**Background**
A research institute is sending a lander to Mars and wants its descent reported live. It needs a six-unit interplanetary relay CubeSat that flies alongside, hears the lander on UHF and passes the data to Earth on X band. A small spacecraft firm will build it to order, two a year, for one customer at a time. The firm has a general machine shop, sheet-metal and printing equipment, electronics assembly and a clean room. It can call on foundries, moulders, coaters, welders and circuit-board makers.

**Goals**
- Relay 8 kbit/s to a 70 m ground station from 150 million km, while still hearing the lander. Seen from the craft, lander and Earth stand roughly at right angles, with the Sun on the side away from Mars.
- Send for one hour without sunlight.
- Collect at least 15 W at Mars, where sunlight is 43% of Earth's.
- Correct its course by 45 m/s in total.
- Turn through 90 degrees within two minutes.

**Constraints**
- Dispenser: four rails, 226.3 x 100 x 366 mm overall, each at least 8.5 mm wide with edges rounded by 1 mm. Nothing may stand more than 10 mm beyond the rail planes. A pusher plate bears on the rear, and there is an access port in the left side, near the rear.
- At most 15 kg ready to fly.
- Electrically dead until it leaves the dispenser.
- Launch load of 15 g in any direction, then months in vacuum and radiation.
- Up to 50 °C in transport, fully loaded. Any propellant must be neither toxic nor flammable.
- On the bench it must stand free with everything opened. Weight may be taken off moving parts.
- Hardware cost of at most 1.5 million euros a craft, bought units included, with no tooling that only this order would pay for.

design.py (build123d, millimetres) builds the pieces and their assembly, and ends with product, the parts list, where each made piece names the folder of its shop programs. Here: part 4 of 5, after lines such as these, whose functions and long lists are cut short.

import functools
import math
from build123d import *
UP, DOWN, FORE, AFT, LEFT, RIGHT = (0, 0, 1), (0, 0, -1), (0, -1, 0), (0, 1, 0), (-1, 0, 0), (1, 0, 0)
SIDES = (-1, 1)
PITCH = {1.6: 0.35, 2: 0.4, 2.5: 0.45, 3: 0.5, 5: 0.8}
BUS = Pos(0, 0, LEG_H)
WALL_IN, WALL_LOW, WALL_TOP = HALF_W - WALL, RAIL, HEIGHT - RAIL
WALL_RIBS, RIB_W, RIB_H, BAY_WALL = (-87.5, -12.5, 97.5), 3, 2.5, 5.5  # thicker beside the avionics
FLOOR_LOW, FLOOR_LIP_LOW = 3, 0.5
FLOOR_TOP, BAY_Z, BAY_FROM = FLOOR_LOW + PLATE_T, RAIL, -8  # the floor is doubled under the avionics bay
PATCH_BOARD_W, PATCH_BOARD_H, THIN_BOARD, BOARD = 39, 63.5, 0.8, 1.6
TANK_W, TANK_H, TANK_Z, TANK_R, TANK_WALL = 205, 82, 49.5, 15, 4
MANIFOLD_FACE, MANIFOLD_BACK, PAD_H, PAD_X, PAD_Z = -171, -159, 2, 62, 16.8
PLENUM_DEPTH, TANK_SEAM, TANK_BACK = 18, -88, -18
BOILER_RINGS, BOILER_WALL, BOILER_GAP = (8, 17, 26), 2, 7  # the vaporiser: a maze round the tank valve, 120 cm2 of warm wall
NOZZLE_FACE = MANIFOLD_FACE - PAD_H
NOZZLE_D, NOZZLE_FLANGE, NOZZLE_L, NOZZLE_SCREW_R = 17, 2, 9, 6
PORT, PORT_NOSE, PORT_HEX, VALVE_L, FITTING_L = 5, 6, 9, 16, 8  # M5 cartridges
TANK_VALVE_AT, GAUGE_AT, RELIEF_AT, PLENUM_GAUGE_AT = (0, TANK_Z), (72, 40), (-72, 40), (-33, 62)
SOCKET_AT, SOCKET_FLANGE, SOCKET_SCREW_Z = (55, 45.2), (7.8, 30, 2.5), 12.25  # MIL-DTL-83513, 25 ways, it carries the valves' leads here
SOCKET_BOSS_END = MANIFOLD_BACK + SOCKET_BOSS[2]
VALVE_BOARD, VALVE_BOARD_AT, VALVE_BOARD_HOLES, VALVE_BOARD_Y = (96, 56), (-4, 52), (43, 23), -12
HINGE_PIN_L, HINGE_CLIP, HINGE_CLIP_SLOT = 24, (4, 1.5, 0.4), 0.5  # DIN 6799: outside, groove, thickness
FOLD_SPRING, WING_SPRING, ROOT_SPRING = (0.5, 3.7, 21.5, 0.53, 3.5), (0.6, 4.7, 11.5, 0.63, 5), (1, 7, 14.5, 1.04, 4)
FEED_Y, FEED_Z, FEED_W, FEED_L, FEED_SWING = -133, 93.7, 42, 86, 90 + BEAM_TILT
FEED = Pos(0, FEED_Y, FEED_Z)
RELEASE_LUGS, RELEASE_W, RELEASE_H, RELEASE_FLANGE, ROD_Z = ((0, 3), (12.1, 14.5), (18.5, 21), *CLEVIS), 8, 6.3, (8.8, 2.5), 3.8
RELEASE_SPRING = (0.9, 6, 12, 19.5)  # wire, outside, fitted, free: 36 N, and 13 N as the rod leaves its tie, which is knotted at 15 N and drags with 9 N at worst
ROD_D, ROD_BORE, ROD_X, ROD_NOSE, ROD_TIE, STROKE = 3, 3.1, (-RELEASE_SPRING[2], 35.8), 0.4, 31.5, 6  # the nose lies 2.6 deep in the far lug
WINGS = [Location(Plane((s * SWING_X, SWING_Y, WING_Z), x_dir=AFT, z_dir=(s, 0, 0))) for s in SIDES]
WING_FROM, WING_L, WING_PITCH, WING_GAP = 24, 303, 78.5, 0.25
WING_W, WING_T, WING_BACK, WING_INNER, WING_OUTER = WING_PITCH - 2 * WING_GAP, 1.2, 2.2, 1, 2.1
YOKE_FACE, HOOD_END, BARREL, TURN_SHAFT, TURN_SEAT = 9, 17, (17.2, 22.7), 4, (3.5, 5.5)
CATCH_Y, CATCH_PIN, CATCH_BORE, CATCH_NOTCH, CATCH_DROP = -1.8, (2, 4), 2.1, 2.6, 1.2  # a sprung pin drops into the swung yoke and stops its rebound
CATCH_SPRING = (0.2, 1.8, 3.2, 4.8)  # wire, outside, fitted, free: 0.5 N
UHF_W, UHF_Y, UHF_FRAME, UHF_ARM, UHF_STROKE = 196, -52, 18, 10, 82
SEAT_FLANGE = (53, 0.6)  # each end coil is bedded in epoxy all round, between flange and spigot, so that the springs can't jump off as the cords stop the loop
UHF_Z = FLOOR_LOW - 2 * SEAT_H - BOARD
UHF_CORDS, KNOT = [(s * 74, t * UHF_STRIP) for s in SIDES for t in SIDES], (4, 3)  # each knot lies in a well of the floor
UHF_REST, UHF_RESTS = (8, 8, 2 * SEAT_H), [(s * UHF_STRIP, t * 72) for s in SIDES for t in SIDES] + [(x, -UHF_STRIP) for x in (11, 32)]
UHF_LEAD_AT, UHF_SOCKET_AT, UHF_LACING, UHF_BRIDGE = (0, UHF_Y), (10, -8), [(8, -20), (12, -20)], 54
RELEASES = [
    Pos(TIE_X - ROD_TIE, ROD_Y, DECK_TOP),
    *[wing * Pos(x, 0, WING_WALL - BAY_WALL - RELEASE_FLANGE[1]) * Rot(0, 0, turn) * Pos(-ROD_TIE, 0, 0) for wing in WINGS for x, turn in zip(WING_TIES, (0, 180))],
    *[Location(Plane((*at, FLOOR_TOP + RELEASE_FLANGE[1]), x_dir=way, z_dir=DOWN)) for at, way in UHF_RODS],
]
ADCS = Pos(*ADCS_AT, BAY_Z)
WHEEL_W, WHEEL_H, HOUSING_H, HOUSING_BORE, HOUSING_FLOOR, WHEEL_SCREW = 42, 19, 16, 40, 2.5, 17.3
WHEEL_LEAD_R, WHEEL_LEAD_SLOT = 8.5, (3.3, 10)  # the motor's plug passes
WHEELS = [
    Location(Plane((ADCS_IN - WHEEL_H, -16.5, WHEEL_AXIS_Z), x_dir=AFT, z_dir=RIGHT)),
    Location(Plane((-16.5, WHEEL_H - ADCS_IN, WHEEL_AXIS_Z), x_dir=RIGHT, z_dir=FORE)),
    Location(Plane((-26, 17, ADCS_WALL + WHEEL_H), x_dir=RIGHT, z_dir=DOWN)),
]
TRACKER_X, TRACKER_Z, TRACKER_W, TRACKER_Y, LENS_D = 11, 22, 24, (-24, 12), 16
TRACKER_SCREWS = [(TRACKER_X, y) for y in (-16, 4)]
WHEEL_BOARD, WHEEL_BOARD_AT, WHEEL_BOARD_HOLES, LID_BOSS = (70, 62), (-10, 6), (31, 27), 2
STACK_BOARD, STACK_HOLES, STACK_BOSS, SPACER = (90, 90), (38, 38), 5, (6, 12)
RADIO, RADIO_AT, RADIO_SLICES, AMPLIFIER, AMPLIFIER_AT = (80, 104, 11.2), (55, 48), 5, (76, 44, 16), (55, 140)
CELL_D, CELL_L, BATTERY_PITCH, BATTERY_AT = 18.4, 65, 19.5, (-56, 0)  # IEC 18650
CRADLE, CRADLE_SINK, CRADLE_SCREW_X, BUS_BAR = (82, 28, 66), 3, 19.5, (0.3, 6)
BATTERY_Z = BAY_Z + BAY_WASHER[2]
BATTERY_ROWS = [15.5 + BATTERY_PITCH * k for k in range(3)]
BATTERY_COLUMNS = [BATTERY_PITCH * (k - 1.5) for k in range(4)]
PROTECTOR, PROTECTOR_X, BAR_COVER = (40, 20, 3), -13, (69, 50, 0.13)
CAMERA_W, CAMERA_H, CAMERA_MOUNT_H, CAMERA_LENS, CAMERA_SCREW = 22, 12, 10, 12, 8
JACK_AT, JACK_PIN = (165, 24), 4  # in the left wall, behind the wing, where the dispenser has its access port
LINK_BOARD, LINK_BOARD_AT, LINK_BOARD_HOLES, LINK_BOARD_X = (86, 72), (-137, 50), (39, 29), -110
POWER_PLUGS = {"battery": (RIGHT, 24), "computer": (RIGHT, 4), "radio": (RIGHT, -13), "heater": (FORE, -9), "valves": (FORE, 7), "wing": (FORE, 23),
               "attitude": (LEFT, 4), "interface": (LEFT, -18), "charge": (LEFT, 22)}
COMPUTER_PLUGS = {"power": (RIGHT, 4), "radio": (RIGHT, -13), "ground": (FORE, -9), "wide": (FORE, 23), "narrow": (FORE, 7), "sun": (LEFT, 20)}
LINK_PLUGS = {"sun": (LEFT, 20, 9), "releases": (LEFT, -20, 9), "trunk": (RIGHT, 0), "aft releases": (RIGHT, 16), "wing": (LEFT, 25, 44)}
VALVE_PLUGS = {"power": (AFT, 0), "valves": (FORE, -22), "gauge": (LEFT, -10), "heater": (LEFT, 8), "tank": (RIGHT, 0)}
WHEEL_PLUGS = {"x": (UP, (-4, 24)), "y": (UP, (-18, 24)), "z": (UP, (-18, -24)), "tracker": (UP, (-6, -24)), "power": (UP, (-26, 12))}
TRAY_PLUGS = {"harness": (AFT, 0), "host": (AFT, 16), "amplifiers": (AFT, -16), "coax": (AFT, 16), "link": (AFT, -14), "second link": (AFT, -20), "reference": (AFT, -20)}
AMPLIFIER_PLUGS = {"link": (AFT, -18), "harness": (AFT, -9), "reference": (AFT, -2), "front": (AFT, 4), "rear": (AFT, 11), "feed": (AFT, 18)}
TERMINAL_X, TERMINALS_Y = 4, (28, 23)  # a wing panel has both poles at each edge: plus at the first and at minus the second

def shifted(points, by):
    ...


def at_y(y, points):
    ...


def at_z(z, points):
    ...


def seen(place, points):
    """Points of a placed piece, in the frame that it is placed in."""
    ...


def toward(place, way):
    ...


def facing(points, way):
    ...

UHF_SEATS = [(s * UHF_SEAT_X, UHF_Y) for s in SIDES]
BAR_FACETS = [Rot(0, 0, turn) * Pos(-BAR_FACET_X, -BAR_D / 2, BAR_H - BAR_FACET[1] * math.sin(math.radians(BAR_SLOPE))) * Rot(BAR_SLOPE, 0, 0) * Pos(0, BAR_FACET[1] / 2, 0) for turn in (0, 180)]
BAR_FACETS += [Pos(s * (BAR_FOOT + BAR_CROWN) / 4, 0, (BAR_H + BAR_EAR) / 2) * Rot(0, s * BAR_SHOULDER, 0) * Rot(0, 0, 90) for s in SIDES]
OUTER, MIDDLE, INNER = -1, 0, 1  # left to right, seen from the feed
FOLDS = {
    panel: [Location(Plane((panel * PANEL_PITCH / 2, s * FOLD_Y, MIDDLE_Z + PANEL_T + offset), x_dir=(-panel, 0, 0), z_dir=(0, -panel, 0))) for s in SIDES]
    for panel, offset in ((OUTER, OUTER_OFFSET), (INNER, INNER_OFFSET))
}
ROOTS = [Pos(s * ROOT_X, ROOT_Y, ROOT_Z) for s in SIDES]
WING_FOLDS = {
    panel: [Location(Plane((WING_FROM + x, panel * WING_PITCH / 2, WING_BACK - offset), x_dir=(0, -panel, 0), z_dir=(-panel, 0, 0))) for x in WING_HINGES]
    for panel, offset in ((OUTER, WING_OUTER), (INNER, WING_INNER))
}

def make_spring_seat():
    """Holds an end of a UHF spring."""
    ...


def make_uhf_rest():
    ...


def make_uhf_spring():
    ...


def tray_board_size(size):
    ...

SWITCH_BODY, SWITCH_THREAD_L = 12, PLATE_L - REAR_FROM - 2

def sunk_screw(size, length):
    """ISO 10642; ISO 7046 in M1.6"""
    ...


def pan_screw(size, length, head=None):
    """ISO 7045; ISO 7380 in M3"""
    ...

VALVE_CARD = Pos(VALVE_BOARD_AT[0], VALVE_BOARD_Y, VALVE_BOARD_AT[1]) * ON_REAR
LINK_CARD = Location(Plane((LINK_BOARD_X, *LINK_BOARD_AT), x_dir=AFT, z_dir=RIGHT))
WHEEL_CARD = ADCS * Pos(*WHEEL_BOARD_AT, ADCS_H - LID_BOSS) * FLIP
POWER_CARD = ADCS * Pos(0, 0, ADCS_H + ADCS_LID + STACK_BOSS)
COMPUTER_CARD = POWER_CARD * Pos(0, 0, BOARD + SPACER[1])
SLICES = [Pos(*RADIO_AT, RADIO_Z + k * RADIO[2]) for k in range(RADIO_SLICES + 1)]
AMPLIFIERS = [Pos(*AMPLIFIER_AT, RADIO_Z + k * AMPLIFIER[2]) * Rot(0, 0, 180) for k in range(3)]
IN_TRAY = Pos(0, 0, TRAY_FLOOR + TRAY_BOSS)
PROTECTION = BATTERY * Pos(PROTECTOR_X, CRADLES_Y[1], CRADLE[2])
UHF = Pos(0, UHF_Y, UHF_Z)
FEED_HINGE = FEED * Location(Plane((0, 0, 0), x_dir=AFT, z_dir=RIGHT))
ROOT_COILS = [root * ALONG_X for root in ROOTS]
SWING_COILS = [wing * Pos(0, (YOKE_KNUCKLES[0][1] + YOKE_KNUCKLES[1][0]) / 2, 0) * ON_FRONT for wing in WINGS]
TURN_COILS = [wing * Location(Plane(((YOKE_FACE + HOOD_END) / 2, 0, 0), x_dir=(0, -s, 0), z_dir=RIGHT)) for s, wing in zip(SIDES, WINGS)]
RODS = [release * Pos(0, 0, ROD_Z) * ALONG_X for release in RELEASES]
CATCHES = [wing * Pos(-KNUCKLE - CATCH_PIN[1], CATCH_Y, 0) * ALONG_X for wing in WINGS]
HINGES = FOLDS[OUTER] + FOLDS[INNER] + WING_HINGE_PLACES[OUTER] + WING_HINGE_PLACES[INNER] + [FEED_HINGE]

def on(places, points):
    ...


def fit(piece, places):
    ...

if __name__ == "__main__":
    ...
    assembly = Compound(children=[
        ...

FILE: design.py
        *fit(make_spring_seat(), facing(at_z(FLOOR_LOW, UHF_SEATS), DOWN) + facing(at_z(UHF_Z + BOARD, UHF_SEATS), UP)),  # Spring seat
        *fit(sunk_screw(3, 6), facing(at_z(FLOOR_TOP, UHF_SEATS), UP)),  # Upper seat screw
        *fit(pan_screw(3, 5), facing(at_z(UHF_Z, UHF_SEATS), DOWN)),  # Lower seat screw
        *fit(make_uhf_spring(), facing(at_z(UHF_Z + BOARD + SEAT_FLANGE[1], UHF_SEATS), UP)),  # UHF spring
        *fit(make_uhf_rest(), on([UHF], at_z(BOARD, UHF_RESTS))),  # UHF rest
    ])

    def some(name, *numbers):
        return [f"{name}-{n}" for n in numbers]

    def run(name, first, last):
        return some(name, *range(first, last + 1))

    def world(place, point=(0, 0, 0)):
        return [round(v, 3) + 0.0 for v in seen(BUS * place, [point])[0]]

    def heading(place, way):
        return [round(v, 4) + 0.0 for v in toward(place, way)]

    def made(material, finish, *names):
        return {name: {"folder": name.lower().replace(" ", "_"), "material": material, "finish": finish} for name in names}

    def bought(what, *names, **more):
        return {name: {"bought": what, **more} for name in names}

    def thread(male, size, start, end):
        return {"male": male, "d": size, "pitch": PITCH[size], "from": list(start), "to": list(end)}

    ALUMINIUM, STRONG, STAINLESS, WIRE = "aluminium 6061-T6", "aluminium 7075-T6", "stainless steel 303", "stainless spring steel 301"
    # Every screw and cartridge is staked with epoxy once it is tight; hinge pins run on a film of molybdenum disulphide. Neither is drawn
    SCREWS = {
        "ISO4762 M2x6": ["Socket screw"], "ISO4762 M2x8": ["Clamp screw", "Wing bracket screw"], "ISO4762 M2.5x6": ["Front edge screw"],
        "ISO4762 M2.5x8": ["Top rail screw", "Lower rail screw", "Root base screw"], "ISO4762 M3x16": ["Leg screw"],
        "ISO4762 M3x20": ["Stack screw"], "ISO4762 M3x40": ["Amplifier screw"], "ISO4762 M3x65": ["Radio screw"],
        "ISO10642 M2x5": ["Carrier screw", "Release screw"], "ISO10642 M2x8": ["Wheel cover screw", "Wing release screw"],
        "ISO10642 M2x10": ["Wheel screw"], "ISO10642 M2x16": ["Front panel screw", "Camera screw"], "ISO10642 M2.5x5": ["Feed screw"],
        "ISO10642 M2.5x6": ["Deck screw"], "ISO10642 M2.5x8": ["Attitude lid screw", "Floor screw"], "ISO4026 M2x6": ["Root stop screw"],
        "ISO10642 M2.5x14": ["Rear panel screw", "Star camera screw"], "ISO10642 M3x6": ["Upper seat screw"], "ISO10642 M3x10": ["Tank screw"],
        "ISO10642 M3x12": ["Bay screw"], "ISO7045 M1.6x4": ["Rod screw"], "ISO7045 M1.6x5": ["Nozzle screw"], "ISO7045 M2x4": ["Deck sensor screw", "Interface board screw", "Bumper screw"],
        "ISO7045 M2x5": ["Valve board screw", "Wheel board screw", "Radio board screw", "Module screw", "Root leaf screw", "Cleat screw"],
        "ISO7045 M2x6": ["Sensor bracket screw", "Rear sensor screw"], "ISO7045 M2x8": ["Front sensor screw"], "ISO7380 M3x5": ["Lower seat screw"],
    }
    CAMERA_THREADS = [thread(False, 2, (s * CAMERA_SCREW, s * CAMERA_SCREW, 0), (s * CAMERA_SCREW, s * CAMERA_SCREW, -5)) for s in SIDES]
    PORT_THREAD = [thread(True, PORT, (0, 0, 0), (0, 0, -PORT_NOSE))]
    pieces = {
        **made(ALUMINIUM, "aluminium", "Floor", "Left wall", "Right wall", "Rear panel", "Leg", "Harness clamp", "Antenna carrier", "Tank front", "Tank rear",
               "Attitude case", "Attitude lid", "Wheel housing", "Wheel cover", "Spacer", "Battery cradle", "Camera mount", "Radiator plate", "Spring seat", "Feed bracket", "Feed back",
               "Fold arbor", "Swing arbor", "Root arbor", "Backing ring"),
        **made("aluminium 3003 brazing sheet", "aluminium", "Weld shim"),
        **made(ALUMINIUM, "white paint", "Deck"),
        **made(ALUMINIUM, "#44557f paint", "Front panel"),
        **made(ALUMINIUM, "#7c88a8 paint", "Manifold"),
        **made(ALUMINIUM, "gold", "Radio frame", "Radio lid", "Amplifier case", "Amplifier lid"),
        **made(ALUMINIUM, "black paint", "Sun sensor", "Deck sun sensor", "Bumper", "Baffle"),
        **made(STRONG, "#403d3a hard anodised", "Top rail", "Rail end", "Lower rail"),
        **made(STRONG, "aluminium", "Outer fork", "Outer tongue", "Inner fork", "Inner tongue", "Wing outer fork", "Wing outer tongue", "Wing inner fork",
               "Wing inner tongue", "Root base", "Root leaf", "Release block", "Left yoke", "Right yoke", "Left fitting", "Right fitting"),
        **made(STRONG, "#c9b48a paint", "Wing bracket"),
        **made("aluminium 5052-H32", "aluminium", "Sensor bracket"),
        **made("aluminium 5052-H32", "#a5301c paint", "Slip pad"),
        **made("aluminium 5052-H32", "#35322f paint", "Wing skid"),
        **made(STAINLESS, "stainless steel", "Straight nozzle", "Canted nozzle", "Release rod", "Turn shaft", "Flywheel", "Wheel shaft", "Hinge pin", "Catch pin"),
        **made("stainless steel 304", "stainless steel", "Nut plate", "Eye plate"),
        **made("stainless steel 304", "stainless steel", "Release spring", "UHF spring", "Catch spring"),
        **made(WIRE, "stainless steel", "Fold spring", "Wing spring", "Root spring"),
        **made("nickel silver", "nickel", "End bar", "Link bar"),
        **made("phenolic laminate", "#2b2622 plastic", "Middle core", "Inner core", "Outer core"),
        **made("silicone", "#a5301c rubber", "Snubber", "Top snubber", "Bumper pad", "Back pad", "Wing pad", "Gap pad", "UHF rest", "Feed rest"),
        **made("silicone", "#9a9da3 rubber", "Feed pad", "Rod buffer"),
        "Wall pad": {"folder": "wing_pad", "material": "silicone", "finish": "#a5301c rubber"},
        **made("FR4", "#ead9ae plastic", "Middle skin", "Inner skin", "Outer skin", "Feed board", "UHF loop"),
        **made("FR4", "#5b5550 plastic", "Transmit antenna", "Receive antenna", "Rear antenna"),
        **made("FR4", "#4a4744 plastic", "Wing middle panel", "Wing inner panel", "Wing outer panel"),
        **made("FR4", "green plastic", "Power board", "Computer board", "Interface board", "Valve board", "Wheel board",
               "Radio power board", "Radio digital board", "Radio exciter board", "Radio RF board", "Radio UHF board"),
        **{name: {"bought": size, "finish": "stainless steel"} for size, names in SCREWS.items() for name in names},
        **bought("countersunk micro screw M1.6x4.5", "Leaf screw", material="stainless steel 304", finish="stainless steel", threads=[thread(True, 1.6, (0, 0, -0.8), (0, 0, -4.5))]),
        **bought("wafer head screw M2x3", "Fitting screw", material="stainless steel 304", finish="stainless steel", threads=[thread(True, 2, (0, 0, 0), (0, 0, -3))]),
        **bought("wafer head screw M1.6x2", "Wing leaf screw", material="stainless steel 304", finish="stainless steel", threads=[thread(True, 1.6, (0, 0, 0), (0, 0, -2))]),
        **bought("ISO2338 2.5x6", "Rail pin", finish="stainless steel"),
        **bought("ISO2338 2.5x12", "Tip pin", finish="stainless steel"),
        **bought("ISO7089 M2", "Cleat washer", finish="stainless steel"),
        **bought("insulating washer 3.2 x 7 x 2, glass laminate", "Floor washer", material="phenolic laminate", finish="#8f948a plastic", grams=0.11),
        **bought("insulating washer 2.2 x 5 x 0.8, glass laminate", "Panel washer", material="phenolic laminate", finish="#8f948a plastic", grams=0.02),
        **bought("ISO2338 3x26", "Root pin", "Swing pin", finish="stainless steel"),
        **bought("DIN6799 1.5", "Hinge clip", finish="stainless steel"),
        **bought("DIN6799 2.3", "Rod clip", finish="stainless steel"),
        **bought("ORING 3x1", "Nozzle seal", material="rubber EPDM"),
        **bought("sealing ring DIN 7603 A 5 x 7.5, soft aluminium", "Port seal", material="aluminium", finish="aluminium", grams=0.06),
        **bought("silicone grommet for a 4 mm hole in 2 mm", "Wing grommet", material="silicone", finish="white rubber", grams=0.05),
        **bought("silicone grommet for a 4 mm hole in 2.5 mm", "Floor grommet", material="silicone", finish="white rubber", grams=0.05),
        **bought("BEARING 683", "Bearing inner ring", "Bearing outer ring"),
        **bought("wave washer 5.2 x 6.9 for bearing preload", "Wave washer", material="spring steel", finish="stainless steel", grams=0.03),
        **bought("frameless brushless motor 24 x 6.5, 12 V, 4 mN m, with Hall sensors", "Wheel stator", finish="copper", grams=8),
        **bought("frameless brushless motor 24 x 6.5, 12 V, 4 mN m, with Hall sensors", "Wheel rotor", finish="steel", grams=7),
        **bought("CELL 18650", "Cell", finish="#7fae8a plastic", grams=47),
        **bought("3S lithium-ion protection module 12.6 V 10 A with cell balancing and thermistor: overcharge, cold charge, deep discharge, short circuit", "Battery protector", finish="green plastic", grams=4),
        **bought("Schottky diode 40 V 5 A, 2.6 x 4.3", "Charge diode", finish="black plastic", grams=0.1),
        **bought("X-band power amplifier module 4 W with three switched outputs and an up-converter from 2.43 GHz, locked to a 22 MHz reference input, 12 V 17 W", "Power amplifier", material="aluminium 6061-T6", finish="gold", grams=40),
        **bought("X-band low-noise down-converter module to 1.95 GHz with two switched inputs, locked to a 22 MHz reference input, 12 V 1 W", "Low-noise amplifier", material="aluminium 6061-T6", finish="gold", grams=35),
        **bought("triple-junction solar cell 40 x 69 with cover glass, 2.4 V 0.45 A", "Solar cell", material="glass", finish="#1c171d plastic", grams=3.5),
        **bought("R236fa liquid propellant", "Propellant", material="liquid", finish="clear", grams=1780),
        **bought("solenoid valve with inlet filter, normally closed, 12 V 1 W, M5", "Valve", material="stainless steel 316", finish="stainless steel", grams=6, threads=PORT_THREAD),
        **bought("fill and drain valve M5", "Fill valve", material="stainless steel 316", finish="stainless steel", grams=5, threads=PORT_THREAD),
        **bought("relief valve 10 bar, M5", "Relief valve", material="stainless steel 316", finish="stainless steel", grams=5, threads=PORT_THREAD),
        **bought("hermetic feedthrough M5, 10 wires", "Feedthrough", material="stainless steel 316", finish="stainless steel", grams=4, threads=PORT_THREAD),
        **bought("pressure and temperature sensor 10 bar, M5", "Pressure sensor", material="stainless steel 316", finish="stainless steel", grams=5, threads=PORT_THREAD),
        **bought("Micro-D connector, 25 ways, with plug", "Valve socket", finish="#26262a plastic", grams=9),
        **bought("Nano-D connector pair, 9 ways", "Wing plug", finish="#c9ccd2 plastic", grams=2),
        **bought("Nano-D wall socket with its plug, 9 ways of 1 A, four to a pole", "Wing socket", finish="#c9ccd2 plastic", grams=1.5),
        **bought("polyimide film heater 12 V 2 W with thermostat", "Plenum heater", finish="#1f5a2c plastic", grams=0.3),
        **bought("polyimide film heater 12 V 10 W with thermostat", "Tank heater", finish="#c98a1b plastic", grams=1.5),
        **bought("polyimide film heater 12 V 8 W with thermostat and thermistor", "Battery heater", finish="#c98a1b plastic", grams=1),
        **bought("burn-wire heater 12 V 8 W for 5 s", "Burn heater", finish="#a87a1e plastic", grams=0.5),
        **bought("polyimide tape 10 mm", "Harness tape", material="PET", finish="#a86a14 plastic", grams=0.02),
        **bought("polyimide tape 9 mm", "Deck tape", material="PET", finish="#a86a14 plastic", grams=0.02),
        **bought("polyimide tape 50 mm", "Bar cover", material="PET", finish="#a86a14 plastic", grams=0.6),
        **bought("self-adhesive glass cloth tape, PTFE coated, 19 x 0.08", "Glide tape", material="fabric", finish="#b9b6ad plastic", grams=0.09),
        **bought("polyimide tape 8 mm", "Wall tape", material="PET", finish="#a86a14 plastic", grams=0.04),
        **bought("photodiode 5 x 3.2", "Photodiode", material="glass", finish="#a93fe0 plastic", grams=0.05),
        **bought("photodiode 5 x 3.2", "Deck photodiode", material="glass", finish="#5a2c2c plastic", grams=0.05),
        **bought("photodiode module 5 x 9", "Light sensor", finish="#2f6b45 plastic", grams=0.1),
        **bought("photodiode module 5 x 9", "Light sensor die", finish="#7a1d3a plastic", grams=0.02),
        **bought("camera module 752 x 480, 138 degree lens, 3.3 V", "Wide camera", finish="black plastic", grams=16, threads=CAMERA_THREADS),
        **bought("camera module 752 x 480, 7 degree lens, 3.3 V", "Narrow camera", finish="black plastic", grams=18, threads=CAMERA_THREADS),

        **bought("star tracker camera, 10 degree lens, 5 V 1 W", "Star camera", finish="black plastic", grams=70,
                 threads=[thread(False, 2.5, (0, y, -TRACKER_W / 2), (0, y, 6 - TRACKER_W / 2)) for _, y in TRACKER_SCREWS]),
        **bought("plunger switch M5, 28 V 7 A", "Separation switch", finish="stainless steel", grams=6, threads=[thread(True, 5, (0, 0, 0), (0, 0, SWITCH_THREAD_L))]),
        **bought("remove-before-flight jack M5 with its pin, 28 V 7 A", "Safety jack", finish="stainless steel", grams=6, threads=[thread(True, 5, (0, 0, 0), (0, 0, BAY_WALL))]),
        **bought("Vectran lacing cord, flat braid 1.2 mm", "Reflector tie", "Wing tie", "UHF tie", material="fabric", finish="white fabric", grams=0.03, flexible=True),
    }

    # The bodies that move. Wing 0 is the left one; rod k is the release of RELEASED[k].
    WING_NAMES, WHEEL_NAMES = ("left", "right"), ("wheel x", "wheel y", "wheel z")
    RELEASED = ("reflector release", *[f"{side} wing {where}release" for side in WING_NAMES for where in ("", "middle ")], "UHF front release", "UHF rear release")

    def clips(*pins):
        return [clip for pin in pins for clip in run("Hinge clip", 2 * pin - 1, 2 * pin)]

    bodies = {
        "bus": ["Floor-1"],
        "middle panel": [*run("Middle skin", 1, 2), "Middle core-1", *run("Outer fork", 1, 2), *run("Inner fork", 1, 2), *run("Hinge pin", 1, 4), *clips(1, 2, 3, 4), *run("Fold spring", 1, 4), *run("Fold arbor", 1, 4),
                         *some("Nut plate", 1, 2, 5, 6), *run("Leaf screw", 1, 4), *run("Leaf screw", 9, 12), *run("Root leaf", 1, 2), *run("Root leaf screw", 1, 4), *run("Snubber", 3, 8)],
        "inner panel": [*run("Inner skin", 1, 2), "Inner core-1", *run("Inner tongue", 1, 2), *run("Nut plate", 7, 8), *run("Leaf screw", 13, 16), *run("Snubber", 9, 16)],
        "outer panel": [*run("Outer skin", 1, 2), "Outer core-1", *run("Outer tongue", 1, 2), *run("Nut plate", 3, 4), *run("Leaf screw", 5, 8), *run("Top snubber", 1, 2), "Reflector tie-1"],
        "feed": ["Feed back-1", "Feed board-1", "Feed pad-1"],
        "UHF loop": ["UHF loop-1", *run("Spring seat", 3, 4), *run("Lower seat screw", 1, 2), *run("UHF tie", 1, 2)],
        **{name + " rod": [f"{part}-{k + 1}" for part in ("Release rod", "Rod clip", "Eye plate", "Rod screw")] for k, name in enumerate(RELEASED)},
        **{name + " rotor": [f"Flywheel-{k + 1}", f"Wheel shaft-{k + 1}", f"Wheel rotor-{k + 1}", *run("Bearing inner ring", 2 * k + 1, 2 * k + 2)] for k, name in enumerate(WHEEL_NAMES)},
    }

    def hinge(name, parent, child, place, axis, travel, holds_by, after):
        return {"name": name, "type": "hinge", "on": parent, "moves": child, "at": world(place), "axis": heading(place, axis), "range": [0, travel], "holds_by": holds_by, "after": after}

    def sprung(copy, place, size, parent, child, flipped=False):
        """A torsion spring, from the tip of the leg on the parent's bed to that on the child's."""
        _, mean_d, turns, pitch, leg = size
        tips = [world(place, (leg, s * mean_d / 2, -s * turns * pitch / 2)) for s in ((-1, 1) if flipped else (1, -1))]
        return {"copy": copy, "from": [parent, tips[0]], "to": [child, tips[1]]}

    raised = {RELEASED[0]: STROKE, "reflector root": 90}
    # The springs are sized for weightlessness: on the ground the panels are opened with their weight taken off them.
    joints = [
        *[{"name": name, "type": "slide", "on": "bus", "moves": name + " rod", "at": world(rod), "axis": heading(rod, DOWN), "range": [0, STROKE], "holds_by": "load"} for name, rod in zip(RELEASED, RODS)],
        hinge("reflector root", "bus", "middle panel", ROOTS[0], LEFT, 90, ["Reflector tie-1", "Release rod-1"], {RELEASED[0]: STROKE}),
        hinge("reflector left fold", "middle panel", "outer panel", FOLDS[OUTER][0], DOWN, 180, ["Reflector tie-1", "Release rod-1"], raised),
        hinge("reflector right fold", "middle panel", "inner panel", FOLDS[INNER][0], DOWN, 180, ["Snubber-14", "Outer skin-1"], {**raised, "reflector left fold": 180}),
        hinge("feed", "bus", "feed", FEED, RIGHT, FEED_SWING, ["Feed pad-1", "Middle skin-2"], raised),
        {"name": "UHF loop", "type": "cord", "on": "bus", "moves": "UHF loop", "at": world(Pos(*UHF_LEAD_AT, FLOOR_LOW)), "axis": list(DOWN), "range": [0, UHF_STROKE],
         "holds_by": ["UHF tie-1", "Release rod-6"], "after": dict.fromkeys(RELEASED[5:], STROKE)},
        *[{"name": name, "type": "hinge", "on": "bus", "moves": name + " rotor", "at": world(ADCS * wheel, (0, 0, WHEEL_H / 2)), "axis": heading(wheel, UP)} for name, wheel in zip(WHEEL_NAMES, WHEELS)],
    ]
    stops = [
        *[{"joint": name, "at": at, "between": [f"Rod clip-{k + 1}", f"{stop}-{k + 1}"]} for k, name in enumerate(RELEASED) for at, stop in ((0, "Release block"), (STROKE, "Rod buffer"))],
        {"joint": "reflector root", "at": 90, "between": ["Root leaf-1", "Root stop screw-1"]},
        {"joint": "reflector left fold", "at": 180, "between": ["Outer tongue-1", "Outer fork-1"]},
        {"joint": "reflector right fold", "at": 180, "between": ["Inner tongue-1", "Inner fork-1"]},
        {"joint": "feed", "at": 0, "between": ["Feed board-1", "Feed rest-1"]},
        {"joint": "feed", "at": FEED_SWING, "between": ["Feed back-1", "Feed bracket-1"]},
    ]
    springs = [
        *[{"copy": f"Release spring-{k + 1}", "from": ["bus", world(rod)], "to": [name + " rod", world(rod, (0, 0, -RELEASE_SPRING[2]))]} for k, (name, rod) in enumerate(zip(RELEASED, RODS))],
        *[sprung(f"Root spring-{k + 1}", coil, ROOT_SPRING, "bus", "middle panel") for k, coil in enumerate(ROOT_COILS)],
        *[sprung(f"Fold spring-{k + 1}", HINGES[k], FOLD_SPRING, "middle panel", "outer panel" if k < 2 else "inner panel") for k in range(4)],
        sprung("Fold spring-13", FEED_HINGE, FOLD_SPRING, "bus", "feed", flipped=True),
        *[{"copy": f"UHF spring-{k + 1}", "from": ["bus", world(Pos(*at, FLOOR_LOW - SEAT_FLANGE[1]))], "to": ["UHF loop", world(Pos(*at, UHF_Z + BOARD + SEAT_FLANGE[1]))]} for k, at in enumerate(UHF_SEATS)],
    ]

    def held(name, others, join="glue"):
        return [[other, name, join] for other in others]

    def paired(these, those, join):
        return [[this, that, join] for this, that in zip(these, those)]

    joins = [
        # Electron beam, with a shim melted into each seam; the liquid seam is proved and leak-tested before any valve goes in
        *held("Weld shim-1", ["Manifold-1", "Tank front-1"], "weld"), *held("Weld shim-2", ["Tank front-1", "Tank rear-1"], "weld"),
        *held("Tank rear-1", ["Tank heater-1", *run("Feed rest", 1, 2)]),
        *held("Floor-1", run("Floor washer", 1, 10) + run("UHF rest", 1, 6)), *held("Front panel-1", run("Panel washer", 1, 4)),
        ["Wall tape-1", "Right wall-1", "glue"], ["Wing grommet-1", "Right wall-1", "snap"],
        *held("Antenna carrier-1", ["Transmit antenna-1", "Receive antenna-1"]), ["Rear antenna-1", "Rear panel-1", "glue"],
        ["Wing plug-1", "Right wall-1", "glue"], ["Deck tape-1", "Deck-1", "glue"], *held("Floor-1", run("Harness tape", 1, 2)),
        ["Plenum heater-1", "Manifold-1", "glue"], ["Battery heater-1", "Battery cradle-1", "glue"], ["Light sensor-1", "Front panel-1", "glue"],
        ["Battery protector-1", "Battery cradle-2", "glue"], ["Charge diode-1", "Battery protector-1", "solder"], *paired(run("Bar cover", 1, 2), run("Link bar", 1, 2), "glue"), ["Floor grommet-1", "Floor-1", "snap"],
        *held("Sun sensor-1", run("Photodiode", 1, 4)), *held("Sun sensor-2", run("Photodiode", 5, 8)), *held("Deck sun sensor-1", run("Deck photodiode", 1, 4)),
        ["Baffle-1", "Star camera-1", "glue"],
        *paired(run("Wheel shaft", 1, 3), run("Flywheel", 1, 3), "press"), *paired(run("Wheel rotor", 1, 3), run("Flywheel", 1, 3), "glue"),
        *paired(run("Wheel stator", 1, 3), run("Wheel housing", 1, 3), "glue"), *paired(run("Bearing inner ring", 1, 6), some("Wheel shaft", 1, 1, 2, 2, 3, 3), "press"),
        *held("Battery cradle-1", run("Cell", 1, 12)), *held("Battery cradle-2", run("Cell", 1, 12)),
        *held("End bar-1", run("Cell", 1, 4), "solder"), *held("Link bar-1", run("Cell", 5, 12), "solder"),
        *held("Link bar-2", run("Cell", 1, 8), "solder"), *held("End bar-2", run("Cell", 9, 12), "solder"),
        *[join for name in ("Burn heater", "Rod buffer") for join in paired(run(name, 1, len(RELEASES)), run("Release block", 1, len(RELEASES)), "glue")],
        *[join for panel in ("Middle", "Inner", "Outer") for join in held(f"{panel} core-1", run(f"{panel} skin", 1, 2))],
        *held("Middle skin-1", [*some("Nut plate", 1, 2, 5, 6), *run("Snubber", 5, 8)]), *held("Middle skin-2", run("Snubber", 3, 4)), *held("Deck-1", run("Snubber", 1, 2)),
        *held("Inner skin-1", [*run("Nut plate", 7, 8), *run("Snubber", 9, 12)]), *held("Inner skin-2", run("Snubber", 13, 16)),
        *held("Outer skin-1", run("Nut plate", 3, 4)), *held("Outer skin-2", run("Top snubber", 1, 2)),
        *paired(run("Root pin", 1, 2), run("Root base", 1, 2), "press"), *paired(["Bumper pad-1", "Slip pad-1"], run("Bumper", 1, 2), "glue"),
        *held("Feed back-1", ["Feed board-1", "Feed pad-1"]), ["Reflector tie-1", "Outer skin-2", "linked"], *held("UHF loop-1", run("UHF tie", 1, 2), "linked"),
        *paired(run("UHF spring", 1, 2), run("Spring seat", 1, 2), "glue"),  # their other ends are bonded alike to the loop's seats, which are of another body
    ]

    def put(copies, way, travel=30):
        return {"put": [copies] if isinstance(copies, str) else copies, "from": list(way), "travel": travel}

    def each(copies, way, travel=30):
        return [put(copy, way, travel) for copy in copies]

    def group(name, first, *steps):
        return {"group": name, "steps": [{"put": [first]}, *steps]}

    def tied(copies):
        return {"put": copies, "in_place": "tied"}

    def coil(kind, n, place, arbor=None):
        """A torsion spring, slid over its arbor."""
        return group(f"{kind.lower()} coil {n}", f"{arbor or kind} arbor-{n}", put(f"{kind} spring-{n}", heading(place, UP), 20))

    def hinge_group(name, place, fork, tongue, number):
        """Two leaves, their spring and their pin, put together on the bench."""
        return group(name, fork, put(tongue, heading(place, FORE), 12), coil("Fold", number, place), put(f"@fold coil {number}", heading(place, LEFT), 12), put(f"Hinge pin-{number}", heading(place, UP), 35),
                     put(clips(number), heading(place, LEFT), 12))

    def pinned(number):
        """Closes a hinge whose leaves are on their panels."""
        place = HINGES[number - 1]
        return [coil("Fold", number, place), put(f"@fold coil {number}", heading(place, LEFT), 12),
                {"put": [f"Hinge pin-{number}"], "path": [heading(place, (0, 0, HINGE_PIN_L)), heading(place, (-15, 0, 0))]}, put(clips(number), heading(place, LEFT), 12)]

    def release_group(k):
        """Cocked on the bench: the pin holds the rod until its line is clamped."""
        n, up, tail = k + 1, heading(RELEASES[k], UP), heading(RELEASES[k], LEFT)
        return group(RELEASED[k], f"Release block-{n}", put([f"Burn heater-{n}", f"Rod buffer-{n}", f"Cleat washer-{n}"], up, 12), put(f"Release rod-{n}", tail, 50), put(f"Rod clip-{n}", up, 12),
                     put(f"Release spring-{n}", tail, 20), put(f"Eye plate-{n}", tail, 12), put(f"Rod screw-{n}", tail, 12), put(f"Cleat screw-{n}", up, 12))

    def wheel_group(k):
        n, axis = k + 1, heading(WHEELS[k], UP)
        lower, upper = ([f"Bearing inner ring-{m}", f"Bearing outer ring-{m}"] for m in (2 * n - 1, 2 * n))
        return [
            group(f"flywheel {n}", f"Flywheel-{n}", put(f"Wheel shaft-{n}", heading(WHEELS[k], DOWN), 20), put(f"Wheel rotor-{n}", heading(WHEELS[k], DOWN), 15),
                  put(lower, heading(WHEELS[k], DOWN), 12), put(upper, axis, 12)),
            group(WHEEL_NAMES[k], f"Wheel housing-{n}", put(f"Wheel stator-{n}", axis, 20), put(f"@flywheel {n}", axis, 20), put(f"Wave washer-{n}", axis, 10),
                  put(f"Wheel cover-{n}", axis, 12), put(run("Wheel cover screw", 2 * n - 1, 2 * n), axis, 12)),
        ]

    def tray_steps(frame, laminate, screw, k):
        return [put(frame, UP), put(laminate, UP), put(run(screw, 4 * k + 1, 4 * k + 4), UP, 20)]

    wing_groups, followers = [], []
    for k, (side, wing) in enumerate(zip(WING_NAMES, WINGS)):
        n, out, inward, hand = k + 1, heading(wing, UP), heading(wing, DOWN), side.capitalize()
        pair, cells = (2 * n - 1, 2 * n), [run("Solar cell", 21 * k + 7 * p + 1, 21 * k + 7 * p + 7) for p in range(3)]
        outer_pins, inner_pins = (5 + 2 * k, 6 + 2 * k), (9 + 2 * k, 10 + 2 * k)
        yoke_body, middle, inner, outer = (f"{side} {part}" for part in ("yoke", "middle panel", "inner panel", "outer panel"))
        screws = [run("Wing leaf screw", 16 * k + first, 16 * k + last) for first, last in ((1, 8), (9, 12), (13, 16))]
        back_pads, pads, wall_pads, skids = (run(name, count * k + 1, count * n) for name, count in (("Back pad", 8), ("Wing pad", 8), ("Wall pad", 8), ("Wing skid", 4)))
        pads, wall_pads, ties = pads + some("Gap pad", *pair), wall_pads + run("Gap pad", 2 * n + 3, 2 * n + 4), some("Wing tie", *pair)
        bodies[yoke_body] = [f"{hand} yoke-1", f"Turn shaft-{n}", f"Wing spring-{n + 2}"]
        bodies[middle] = [f"{hand} fitting-1", *some("Fitting screw", *pair), f"Wing middle panel-{n}", *cells[0], *some("Wing outer fork", *pair), *some("Wing inner fork", *pair), *screws[0],
                          *[copy for name in ("Hinge pin", "Fold spring", "Fold arbor") for copy in some(name, *outer_pins, *inner_pins)], *clips(*outer_pins, *inner_pins), *back_pads, *skids, *ties]
        bodies[inner] = [f"Wing inner panel-{n}", *cells[1], *some("Wing inner tongue", *pair), *screws[1], *pads]
        bodies[outer] = [f"Wing outer panel-{n}", *cells[2], *some("Wing outer tongue", *pair), *screws[2]]
        bodies[f"{side} catch"] = [f"Catch pin-{n}"]
        latch, freed = [ties[0], f"Release rod-{2 * n}"], {RELEASED[m]: STROKE for m in pair}
        swung = {**freed, f"{side} swing": 90}
        level = {**swung, f"{side} turn": 90}
        joints += [
            # Each root spring has 11 N mm left at its stop, against 2.5 of the leads and 0.4 of the catch; the same preload keeps the turn on its stop
            hinge(f"{side} swing", "bus", yoke_body, wing, FORE, 90, latch, freed),
            hinge(f"{side} turn", yoke_body, middle, wing * Pos(BARREL[0], 0, 0), (-SIDES[k], 0, 0), 90, latch, swung),
            hinge(f"{side} outer fold", middle, outer, wing * WING_FOLDS[OUTER][0], DOWN, 180, [wall_pads[2], f"Wing outer panel-{n}"], level),
            hinge(f"{side} inner fold", middle, inner, wing * WING_FOLDS[INNER][0], DOWN, 180, [pads[2], f"Wing outer panel-{n}"], {**level, f"{side} outer fold": 180}),
            {"name": f"{side} catch", "type": "slide", "on": "bus", "moves": f"{side} catch", "at": world(CATCHES[k]), "axis": heading(wing, RIGHT), "range": [0, CATCH_DROP], "after": swung},
        ]
        followers += [{"joint": f"{side} catch", "between": [f"Catch pin-{n}", f"{hand} yoke-1"], "toward": 1}]
        stops += [
            {"joint": f"{side} swing", "at": 90, "between": [f"{hand} yoke-1", f"Wing bracket-{n}"]},
            {"joint": f"{side} turn", "at": 90, "between": [f"{hand} fitting-1", f"{hand} yoke-1"]},
            *[{"joint": f"{side} {fold} fold", "at": 180, "between": [f"Wing {fold} tongue-{pair[0]}", f"Wing {fold} fork-{pair[0]}"]} for fold in ("outer", "inner")],
        ]
        springs += [
            sprung(f"Wing spring-{n}", SWING_COILS[k], WING_SPRING, "bus", yoke_body, flipped=True),
            sprung(f"Wing spring-{n + 2}", TURN_COILS[k], WING_SPRING, yoke_body, middle, flipped=k == 0),
            {"copy": f"Catch spring-{n}", "from": ["bus", world(CATCHES[k], (0, 0, -CATCH_SPRING[2]))], "to": [f"{side} catch", world(CATCHES[k])]},
            *[sprung(f"Fold spring-{m}", HINGES[m - 1], FOLD_SPRING, middle, panel) for pins, panel in ((outer_pins, outer), (inner_pins, inner)) for m in pins],
        ]
        joins += [
            [f"Swing pin-{n}", f"Wing bracket-{n}", "press"], [f"Turn shaft-{n}", f"{hand} yoke-1", "press"], *held(f"Wing middle panel-{n}", ties, "linked"),
            *held(f"Wing middle panel-{n}", cells[0] + back_pads + skids), *held(f"Wing inner panel-{n}", cells[1] + pads), *held(f"Wing outer panel-{n}", cells[2]),
            *held(f"{hand} wall-1", [*wall_pads, *some("Glide tape", *pair), f"Wing socket-{n}"]), *held(f"{hand} wall-1", [*run("Rail pin", 6 * k + 1, 6 * n), f"Tip pin-{n}"], "press"),
        ]
        wing_groups += [
            group(f"{side} bracket", f"Wing bracket-{n}", put(f"Catch spring-{n}", heading(wing, RIGHT), 20), put(f"Catch pin-{n}", heading(wing, RIGHT), 20)),
            group(f"{side} root", f"{hand} yoke-1", put(f"Wing spring-{n + 2}", heading(wing, RIGHT), 15), put(f"{hand} fitting-1", heading(wing, RIGHT), 15), put(f"Turn shaft-{n}", heading(wing, RIGHT), 35),
                  coil("Wing", n, SWING_COILS[k], "Swing"), put(f"@wing coil {n}", inward, 12), put(f"@{side} bracket", inward, 12), put(f"Swing pin-{n}", heading(wing, AFT), 30)),
            group(f"{side} inner leaf", f"Wing inner panel-{n}", put(cells[1], inward), put(pads, inward), put(some("Wing inner tongue", *pair), inward), put(screws[1], out)),
            group(f"{side} outer leaf", f"Wing outer panel-{n}", put(cells[2], inward), put(some("Wing outer tongue", *pair), inward), put(screws[2], out)),
            group(f"{side} wing", f"Wing middle panel-{n}", put(cells[0], out), put(skids, out), put(some("Wing outer fork", *pair) + some("Wing inner fork", *pair), out), put(screws[0] + back_pads, inward),
                  put(f"@{side} root", inward), put(some("Fitting screw", *pair), out),
                  put(f"@{side} inner leaf", inward), *[step for pin in inner_pins for step in pinned(pin)],
                  put(f"@{side} outer leaf", inward), *[step for pin in outer_pins for step in pinned(pin)]),
        ]

    reflector_hinges = [(f"{fold.lower()} hinge {m}", fold, m, pin) for fold, pins in (("Inner", (3, 4)), ("Outer", (1, 2))) for m, pin in zip((1, 2), pins)]
    order = [
        # Units built on the bench
        group("propulsion", "Tank front-1", *each(["Backing ring-1", "Weld shim-2", "Tank rear-1"], AFT), put("Port seal-9", FORE), put("Valve-9", FORE),
              group("manifold", "Manifold-1", put([*run("Port seal", 1, 8), "Port seal-14"], AFT), put([*run("Valve", 1, 8), "Feedthrough-1"], AFT), put("Weld shim-1", AFT)), put("@manifold", FORE),
              put(run("Nozzle seal", 1, 8), FORE), put(run("Straight nozzle", 1, 4) + run("Canted nozzle", 1, 4), FORE), put(run("Nozzle screw", 1, 16), FORE),
              put("Port seal-12", FORE), put(["Valve socket-1", "Pressure sensor-2", "Plenum heater-1"], FORE), put(run("Socket screw", 1, 2), FORE),
              put("Port seal-10", DOWN), put("Fill valve-1", DOWN), put([*some("Port seal", 11, 13), "Tank heater-1"], AFT),
              put(["Pressure sensor-1", "Relief valve-1", "Valve board-1"], AFT), put(run("Valve board screw", 1, 4), AFT), put(run("Feed rest", 1, 2), UP),
              put("Sensor bracket-1", FORE), put(run("Sensor bracket screw", 1, 2), FORE), put("Sun sensor-1", FORE), put(run("Front sensor screw", 1, 4), FORE), put(run("Photodiode", 1, 4), FORE)),
        *[step for k in range(3) for step in wheel_group(k)],
        group("attitude lid", "Attitude lid-1", put("Wheel board-1", DOWN), put(run("Wheel board screw", 1, 4), DOWN)),
        group("attitude unit", "Attitude case-1",
              *[step for k, name in enumerate(WHEEL_NAMES) for step in (put("@" + name, UP, 60), put(run("Wheel screw", 2 * k + 1, 2 * k + 2), heading(WHEELS[k], UP), 15))],
              put("Star camera-1", UP, 50), put(run("Star camera screw", 1, 2), DOWN), put("Baffle-1", AFT, 50), put("@attitude lid", UP), put(run("Attitude lid screw", 1, 4), UP)),
        group("battery", "Battery cradle-1", put(run("Cell", 1, 12), AFT, 70), put("Battery cradle-2", AFT), put(["End bar-1", "Link bar-1"], FORE), put(["End bar-2", "Link bar-2"], AFT),
              put("Bar cover-1", FORE), put("Bar cover-2", AFT), put(["Battery heater-1", "Battery protector-1"], UP), put("Charge diode-1", UP)),
        *[release_group(k) for k in range(len(RELEASES))],
        *wing_groups,
        *[hinge_group(name, HINGES[pin - 1], f"{fold} fork-{m}", f"{fold} tongue-{m}", pin) for name, fold, m, pin in reflector_hinges],
        *[group(f"root hinge {n}", f"Root base-{n}", put(f"Root leaf-{n}", FORE), coil("Root", n, ROOT_COILS[n - 1]), put(f"@root coil {n}", UP), put(f"Root pin-{n}", RIGHT),
                put(run("Root stop screw", 2 * n - 1, 2 * n), AFT)) for n in (1, 2)],
        group("reflector", "Middle skin-2", put("Middle core-1", UP), put("Middle skin-1", UP), put(["@root hinge 1", "@root hinge 2"], AFT), put(run("Root leaf screw", 1, 4), UP),
              put(run("Snubber", 3, 4), DOWN), put(some("Nut plate", 1, 2, 5, 6) + run("Snubber", 5, 8), UP),
              group("inner sandwich", "Inner skin-1", put("Inner core-1", UP), put("Inner skin-2", UP), put(run("Nut plate", 7, 8) + run("Snubber", 9, 12), DOWN), put(run("Snubber", 13, 16), UP)),
              group("outer sandwich", "Outer skin-1", put("Outer core-1", UP), put("Outer skin-2", UP), put(run("Nut plate", 3, 4), DOWN), put(run("Top snubber", 1, 2), UP)),
              put("@inner sandwich", UP), put(["@inner hinge 1", "@inner hinge 2"], RIGHT), put(run("Leaf screw", 13, 16), UP), put(run("Leaf screw", 9, 12), DOWN),
              put("@outer sandwich", UP), put(["@outer hinge 1", "@outer hinge 2"], LEFT), put(run("Leaf screw", 5, 8), UP), put(run("Leaf screw", 1, 4), DOWN)),
        group("feed", "Feed bracket-1", coil("Fold", 13, FEED_HINGE), put("@fold coil 13", UP), group("feed plate", "Feed back-1", put("Feed board-1", DOWN), put("Feed pad-1", UP)), put("@feed plate", UP),
              {"put": ["Hinge pin-13"], "path": [[HINGE_PIN_L, 0, 0], [0, 0, 20]]}, put(clips(13), UP)),
        group("left side", "Left wall-1", put(run("Rail pin", 1, 4), UP), put(run("Rail pin", 5, 6), DOWN), put("Tip pin-1", LEFT), put("Safety jack-1", RIGHT), *each(run("Glide tape", 1, 2), LEFT),
              put([*run("Wall pad", 1, 8), *run("Gap pad", 5, 6), "Wing socket-1"], LEFT), put(["@" + name for name in RELEASED[1:3]], RIGHT), put(run("Wing release screw", 1, 4), LEFT),
              put("Interface board-1", RIGHT), put(run("Interface board screw", 1, 4), RIGHT)),
        group("right side", "Right wall-1", put(run("Rail pin", 7, 10), UP), put(run("Rail pin", 11, 12), DOWN), put("Tip pin-2", RIGHT), put("Wing grommet-1", LEFT), *each(run("Glide tape", 3, 4), RIGHT),
              put([*run("Wall pad", 9, 16), *run("Gap pad", 7, 8), "Wing socket-2"], RIGHT), put(["@" + name for name in RELEASED[3:5]], LEFT), put(run("Wing release screw", 5, 8), RIGHT),
              put("Wall tape-1", FORE), put(["Harness clamp-1", "Wing plug-1"], RIGHT), put(run("Clamp screw", 1, 2), RIGHT)),
        group("rear", "Rear panel-1", put(["Sun sensor-2", "Rear antenna-1"], AFT), put(run("Rear sensor screw", 1, 4), AFT), put(run("Photodiode", 5, 8), AFT), put(run("Separation switch", 1, 2), FORE)),
        group("front", "Front panel-1", put(run("Panel washer", 1, 4), AFT)),
        group("top", "Deck-1", put("Camera mount-1", DOWN), put("Wide camera-1", DOWN), put(run("Camera screw", 1, 2), UP), put("@reflector release", UP), put(run("Release screw", 1, 2), DOWN),
              group("deck sensor", "Deck sun sensor-1", *[put(f"Deck photodiode-{k + 1}", heading(facet, UP), 10) for k, facet in enumerate(BAR_FACETS)]),
              put(["@deck sensor", *run("Bumper", 1, 2), *run("Snubber", 1, 2), "@feed"], UP),
              put(run("Deck sensor screw", 1, 2) + run("Bumper screw", 1, 4) + run("Feed screw", 1, 4), UP), put("Bumper pad-1", AFT, 5), put("Slip pad-1", RIGHT, 5)),
        group("UHF antenna", "UHF loop-1", put(run("Spring seat", 3, 4), UP), put(run("Lower seat screw", 1, 2), DOWN)),
        # The bus, from its floor up
        {"put": ["Floor-1"]},
        put(["Floor grommet-1", *run("Floor washer", 1, 10)], UP), put(run("Spring seat", 1, 2) + run("UHF rest", 1, 6), DOWN), put(run("Upper seat screw", 1, 2), UP),
        put(["@UHF front release", "@UHF rear release"], UP), put(run("Release screw", 3, 6), DOWN),
        put("Camera mount-2", UP), put("Narrow camera-1", UP), put(run("Camera screw", 3, 4), DOWN),
        put("@propulsion", UP, 100), put(run("Tank screw", 1, 6), DOWN),
        put(["@attitude unit", "@battery", "Radiator plate-1"], UP, 100), put(run("Bay screw", 1, 14), DOWN),
        put("Power board-1", UP), put(run("Spacer", 1, 4), UP), put("Computer board-1", UP), put(run("Stack screw", 1, 4), UP),
        *[step for k, laminate in enumerate(["Radio power board-1", "Radio digital board-1", "Radio exciter board-1", "Radio RF board-1", "Radio UHF board-1"]) for step in tray_steps(f"Radio frame-{k + 1}", laminate, "Radio board screw", k)],
        put("Radio lid-1", UP), put(run("Radio screw", 1, 4), UP, 70),
        *[step for k, module in enumerate(["Power amplifier-1", "Low-noise amplifier-1"]) for step in tray_steps(f"Amplifier case-{k + 1}", module, "Module screw", k)],
        put("Amplifier lid-1", UP), put(run("Amplifier screw", 1, 4), UP, 50),
        put("@rear", AFT), put(run("Floor screw", 11, 13), DOWN),
        put("@left side", LEFT), put("@right side", RIGHT), put(run("Floor screw", 1, 10), DOWN), put(run("Rear panel screw", 1, 2), LEFT), put(run("Rear panel screw", 3, 4), RIGHT),
        put(run("Lower rail", 1, 2), DOWN), put(run("Lower rail screw", 1, 16), DOWN), put(run("Leg", 1, 2), DOWN), put(run("Leg screw", 1, 6), DOWN, 20),
        put("@front", FORE), put(run("Front panel screw", 1, 4), FORE), put(run("Front edge screw", 4, 7), DOWN),
        put(["Antenna carrier-1", "Light sensor-1"], FORE), put([*run("Carrier screw", 1, 4), "Light sensor die-1"], FORE), *each(["Transmit antenna-1", "Receive antenna-1"], FORE),
        put("@top", UP), put(run("Deck screw", 1, 10) + run("Front edge screw", 1, 3), UP), put([*run("Harness tape", 1, 2), "Deck tape-1"], FORE),
        put(run("Top rail", 1, 2) + run("Rail end", 1, 2), UP), put(run("Top rail screw", 1, 30), UP),
        # What unfolds goes on last, from outside
        put("@left wing", LEFT), put(run("Wing bracket screw", 1, 2), LEFT), put("@right wing", RIGHT), put(run("Wing bracket screw", 3, 4), RIGHT), tied(run("Wing tie", 1, 4)),
        put("@reflector", UP), put(run("Root base screw", 1, 4), UP),
        put(run("UHF spring", 1, 2), DOWN), put("@UHF antenna", DOWN), tied(["Reflector tie-1", *run("UHF tie", 1, 2)]),
        {"put": ["Propellant-1"], "in_place": "poured"},  # pumped in through the fill valve
    ]

    def cable(d, finish, *points, body="bus", to=None, last=1, place=Location(), bend=4):
        """A run through corner points, each corner rounded to "bend" diameters; its last nodes ride on the body named by "to"."""
        path = [Vector(p) for p in seen(BUS * place, points)]
        ways = [(b - a).normalized() for a, b in zip(path, path[1:])]
        nodes = [(path[0], ways[0])]
        for corner, before, after in zip(path[1:], ways, ways[1:]):
            reach = bend * d * math.tan(math.radians(before.get_angle(after)) / 2)
            nodes += [(corner - before * reach, before), (corner + after * reach, after)] if reach > 0.05 else [(corner, after)]
        nodes.append((path[-1], ways[-1]))
        nodes = [node for node, following in zip(nodes, nodes[1:]) if (following[0] - node[0]).dot(node[1]) > 0.1] + nodes[-1:]
        owners = [body] * (len(nodes) - last) + [to or body] * last
        return {"d": d, "finish": finish, "through": [[owner, [round(v, 2) for v in at], [round(v, 3) for v in way]] for owner, (at, way) in zip(owners, nodes)]}

    def out_of(card, size, plug, run=7):
        """The mouth of a board's socket, and a point straight out from it."""
        way, at, *back = plug
        mouth = Vector(*at, BOARD + 3) if way == UP else Vector(*[way[k] * (size[k] / 2 - 1 - sum(back)) + abs(way[1 - k]) * at for k in (0, 1)], BOARD + 1.6)
        return seen(card, [mouth, mouth + Vector(way) * run])

    def power(name, run=7):
        return out_of(POWER_CARD, STACK_BOARD, POWER_PLUGS[name], run)

    def computer(name, run=7):
        return out_of(COMPUTER_CARD, STACK_BOARD, COMPUTER_PLUGS[name], run)

    def link(name, run=7):
        return out_of(LINK_CARD, LINK_BOARD, LINK_PLUGS[name], run)

    def valves(name, run=7):
        return out_of(VALVE_CARD, VALVE_BOARD, VALVE_PLUGS[name], run)

    def wheels(name, run=7):
        return out_of(WHEEL_CARD, WHEEL_BOARD, WHEEL_PLUGS[name], run)

    def radio(k, name, run=12):
        return out_of(SLICES[k] * IN_TRAY, tray_board_size(RADIO), TRAY_PLUGS[name], run)

    def amplifier(k, name, run=12):
        return out_of(AMPLIFIERS[k] * IN_TRAY, tray_board_size(AMPLIFIER), AMPLIFIER_PLUGS[name], run)

    def into(lead):
        return lead[::-1]

    def protector(x, y, d):
        """A lead's end on a land of the protection module."""
        return seen(PROTECTION, [(x, y, PROTECTOR[2] + d / 2)])[0]

    def sensor_way(drop):
        """Behind the front panel and under the deck's edge to the interface board."""
        return [(x, y, z - drop) for x, y, z in ((-62, -174, 83), (-66, -173.8, 90.6), (-101.5, -173.8, 90.6), (-102, -178, 82), (-106.8, -180.5, 73), link("sun")[0][:2] + (73,))]

    def jumper(side, face, lands):
        """From a land of a wing's middle panel, round the root end of the hinge, to the land of the same pole on the folded panel."""
        top, under = WING_BACK + WING_T + 0.25, face - WING_T - 0.25
        loop = -7 if lands[0] > lands[1] else -9
        return [(WING_FROM + x, side * y, z) for x, y, z in ((TERMINAL_X, lands[0], top), (-2, lands[0], top), (loop, 38, top), (loop, 38, under), (-2, lands[1], under), (TERMINAL_X, lands[1], under))]

    def valve_lead(x, z):
        """From a nozzle's valve to the feedthrough; those on the left go round the vaporiser."""
        side, level, end = math.copysign(1, z - TANK_Z), TANK_Z + 0.4 * (z - TANK_Z), SOCKET_AT[1] + 0.03 * (z - TANK_Z)
        round_about = [(-45, level), (-25, TANK_Z + 33 * side), (25, TANK_Z + 33 * side)] if x < 0 else [(62, level)]
        return [(x, MANIFOLD_BACK + 12, z - 4.25 * side), *at_y(PLENUM_Y, [(x, level), *round_about, (SOCKET_AT[0], end)]), (SOCKET_AT[0], FEEDTHROUGH_END, end)]

    def heater_lead(release, drop, *way):
        """From a wing's burn heater in through its window, and forward along the left wall to the interface board."""
        trunk = [(-102.5, 20, 66), (-102.9, -13, 66), (-105.5, -24, 66), (-105.5, -85, 66), *into(link("aft releases", 4))]
        return cable(0.8, WHITE, *seen(release, [(BURN_X, -3.2, 4), (BURN_X, -6.6, 4), (BURN_X, -6.6, -3)]), *way, *[(x, y, z - drop) for x, y, z in trunk])

    def lane(k, start):
        """Half a turn between two rings of the vaporiser."""
        r = (BOILER_RINGS[k] + BOILER_WALL + BOILER_RINGS[k + 1]) / 2
        return shifted([(r * math.cos(a), r * math.sin(a)) for a in (math.radians(start + 30 * step) for step in range(7))], TANK_VALVE_AT)

    WHITE, AMBER, BLUE, RED, BLACK, COAX, CORD = "white plastic", "#c98f14 plastic", "#2f8fd6 plastic", "red plastic", "black plastic", "#b9773f plastic", "white fabric"
    RIBBON = ("#6b3a1e plastic", RED, "#e07a1e plastic", "#e6cf2a plastic", "#2f8f45 plastic", BLUE, BLACK, WHITE, BLACK, WHITE)
    UNDER_TANK, OVER_PACK = FLOOR_TOP + 1.2, 82.3
    LUG_X, LUGS_Y, LUGS_Z = BATTERY_AT[0] + BATTERY_COLUMNS[0] - 8, (-BUS_BAR[0], CELL_L + BUS_BAR[0]), [BATTERY_Z + z for z in BATTERY_ROWS]
    PLENUM_Y, FEEDTHROUGH_END, CARD_Y = MANIFOLD_BACK + PLENUM_DEPTH - 1.2, SOCKET_BOSS_END + FITTING_L, VALVE_BOARD_Y + BOARD + 1.6
    SOCKET_BACK, NOZZLE_HEAD = WALL_IN - 2, NOZZLE_FACE - NOZZLE_FLANGE - 0.6
    RIGHT_WAY = [(102.9, -13, 27), (101, 10, 40), (101, 107, 61), (-6, 107, 61), (-6, 66, 61), (-13, 68, 66.7), power("wing")[0]]
    WING_WAYS = [[(-SOCKET_BACK, -153, 75), (-105.3, -153, 75), (-105.3, -146, 75), *into(link("wing", 5))], [(SOCKET_BACK, -153, 25), (105.3, -153, 25), (105.3, -24, 27), *RIGHT_WAY]]
    PLUG_WAY = [(115, -179.5, 35), (114, -178.5, 31.2), (113.55, -174.5, 30.6), (113.55, -173, 25), (113.55, -168, 24.5), (118, -164, 22), (118, -162, 17), (105, -162, 17), (105, -24, 17)]
    BURN_X = (RELEASE_LUGS[1][1] + RELEASE_LUGS[2][0]) / 2
    FEED_SPLICE, FRONT_SPLICE = (30, -120, 92.4), (32, -128, UNDER_TANK)
    # Battery: 9 to 12.6 V, 3S4P, through its protection module, the safety jack and both separation switches to the power board's 7 A fuse. There is no stop button: the safety pin cuts all loads.
    # Wings: 16.8 V, 1.35 A each. Each has a charger of its own, 12.5 V and 2 A, which lives on the wing's voltage and feeds the pack through a diode, ahead of the switches; the ground plug feeds the right one alone, with 18 V and 1.55 A through a 2 A fuse and two contacts a pole.
    # 3.3 V and 5 V, 0.5 A each, from the power board's regulators. Each 12 V branch has a fuse and a high-side switch that is off until it is told.
    # A watchdog on a regulator of its own drops both rails, and with them every branch, if the computer is silent for a minute or the radio hears the restart command.
    # Wheels: 12 V, 0.35 A peak each, from the wheel board's three drivers, with the Hall lines in the same lead; the star camera has 5 V from that board.
    # Valves, plenum and tank heater: 12 V, 0.1, 0.2 and 0.85 A, from the valve board, the valves through the feedthrough; both pressure sensors go to that board.
    # Burn heaters: 12 V, 0.7 A, one at a time, all seven from the interface board, behind its arming switch.
    # Radio: 12 V, 3 A at most while it sends, fused at 5 A; the amplifier has a switch of its own. Both X-band modules are locked to the modem's oscillator by a coaxial line.
    # Sun sensors go to the interface and computer boards, the cameras to the computer.
    # Only the battery's (AWG 20), the wings' and the plenum heater's leads are single cores; every other run is a bundle with its return in it, drawn as one
    cables = [
        # The four cords that stop the UHF loop
        *[cable(0.6, CORD, (x, y + UHF_Y, FLOOR_LOW), (x, y + UHF_Y, UHF_Z + BOARD), to="UHF loop") for x, y in UHF_CORDS],
        # Battery: the pack's ends and taps to the protector, and on from it
        cable(1.6, RED, (LUG_X, LUGS_Y[1], LUGS_Z[2]), (LUG_X, 72, LUGS_Z[2]), (LUG_X, 72, OVER_PACK), protector(-17, 8, 1.6)),
        cable(1.6, BLACK, (LUG_X, LUGS_Y[0], LUGS_Z[0]), (LUG_X, -8, LUGS_Z[0]), (LUG_X, -8, OVER_PACK - 2), protector(-17, -8, 1.6)),
        cable(0.8, WHITE, (LUG_X, LUGS_Y[1], LUGS_Z[0]), (LUG_X, 69, LUGS_Z[0]), (-88, 68, 79.9), protector(-11, 8, 0.8)),
        cable(0.8, WHITE, (LUG_X, LUGS_Y[0], LUGS_Z[1]), (LUG_X, -4, LUGS_Z[1]), (-88, -4, 79.9), protector(-11, -8, 0.8)),
        cable(1.6, RED, protector(0, 8, 1.6), (-72, 66.5, 80.3), (-97, 74, 72), (-98.5, 140, JACK_AT[1]), (-98.5, JACK_AT[0] - 4, JACK_AT[1])),
        cable(1.6, RED, (-98.5, JACK_AT[0], JACK_AT[1] + 4), (-98.5, JACK_AT[0], 44), (-96, 163, 52), (-96, 163, 60)),
        cable(1.6, RED, (-92, 163, 64), (-86, 163, 63), (-80, 167.6, 61), (80, 167.6, 61), (86, 163, 63), (92, 163, 64)),
        cable(1.6, RED, (96, 158, 64), (96, 145.5, 64), (70, 145.5, 66.7), (8, 145.5, 66.7)),
        cable(1.6, BLACK, protector(17, 2, 1.6), (-14, 50, 80.3), (12, 66, 72), (12, 108, 72), (24, 118, 70), (22, 142.5, 66.7), (8, 142.5, 66.7)),
        *[cable(1.6, colour, protector(9 + k, 8, 1.6), (k - 60, 69 + k, 83), (k - 101, 69 + k, 83), *[(x + k * (n == 0), y + k, z) for n, (x, y, z) in enumerate(into(power("charge", 21)))]) for colour, k in ((RED, -1.5), (BLACK, 1.5))],
        cable(1, WHITE, (-45, 24, 77.3), (-45, 62, 77.5), (-45, 68.5, 77.5), *into(power("heater", 7.5))),
        # Avionics
        cable(1.6, WHITE, *power("computer", 9), *into(computer("power", 9))),
        cable(2, WHITE, *power("interface", 21), (-101, 40, 50), (-102.9, -13, 50), (-105.5, -24, 50), (-105.5, -85, 50), *into(link("trunk", 4))),
        cable(1.2, WHITE, *power("attitude", 13), (-93, 124, 50), (-80, 124, 50), (-80, 124, 40), (-72, 114, 40), wheels("power")[0]),
        cable(1.6, WHITE, *power("valves", 8), (-29, 68, 83), (-29, 30, 83), (-18, 4, 86.2), (-4, CARD_Y, 86.2), valves("power")[0]),
        cable(1, WHITE, (0, 33, 75), (0, 60, 80.3), (-13, 66, 80.3), computer("wide")[0]),
        cable(1, WHITE, (0, 56, 27.5), (0, 56, 72), (-10, 68, 72), (-29, 68, 80.3), computer("narrow")[0]),
        cable(1, WHITE, (-70, 176, 65), (-70, 176, 70), (-70, 167.5, 70.5), (-88, 167.5, 80.3), (-88, 140, 80.3), computer("sun")[0]),
        # Attitude unit: each lead has a service loop, so that it is plugged in with the lid lying beside the case
        cable(1, WHITE, *seen(ADCS * WHEELS[0], [(WHEEL_LEAD_R, 0, 4), (WHEEL_LEAD_R, 0, -2.7)]), (-10.2, 112, 45), (-41, 110, 45), (-41, 143, 43), (-50, 143, 43), *into(wheels("x", 7))),
        cable(1, WHITE, *seen(ADCS * WHEELS[1], [(WHEEL_LEAD_R, 0, 4), (WHEEL_LEAD_R, 0, -5)]), (-44, 132, 34), (-64, 132, 38), *into(wheels("y", 9))),
        cable(1, WHITE, *seen(ADCS * WHEELS[2], [(WHEEL_LEAD_R, 0, 4), (WHEEL_LEAD_R, 0, -4.5)]), (-56, 106, 34), (-76, 106, 35), (-76, 150, 40), *into(wheels("z", 9))),
        cable(1, WHITE, (-37, 124, 38), (-47, 124, 38), (-47, 97, 38), (-58, 97, 39), (-58, 142, 41), *into(wheels("tracker", 8))),
        # Radio: power, data, the harness between its slices, and the coaxial lines
        cable(1.6, WHITE, *power("radio", 38), (46, 107, 44), (71, 109, 31.7), radio(0, "host")[0]),
        cable(1.2, WHITE, *computer("radio", 52), (66, 107, 54), (71, 107, 42.9), radio(1, "host")[0]),
        *[cable(1, WHITE, *radio(k, "harness", 8), *into(radio(k + 1, "harness", 8))) for k in range(RADIO_SLICES - 1)],
        *[cable(1.2, WHITE, *radio(0, "amplifiers", 10), *into(amplifier(k, "harness", 10))) for k in range(2)],
        *[cable(1.1, COAX, *radio(2 + k, "coax", 13), *into(amplifier(k, "link", 10))) for k in range(2)],
        *[cable(1.1, COAX, *radio(2 + k, "reference", 8), *into(amplifier(k, "reference", 10))) for k in range(2)],
        *[cable(1.1, COAX, *radio(k, "link", 9), *into(radio(1, name, 9))) for k, name in ((3, "link"), (4, "second link"))],
        cable(2.2, COAX, *amplifier(0, "feed", 14), (37, 108.5, 85.7), (37, -8, 85.7), (33, -17.5, 92.5), FEED_SPLICE, bend=3.2),
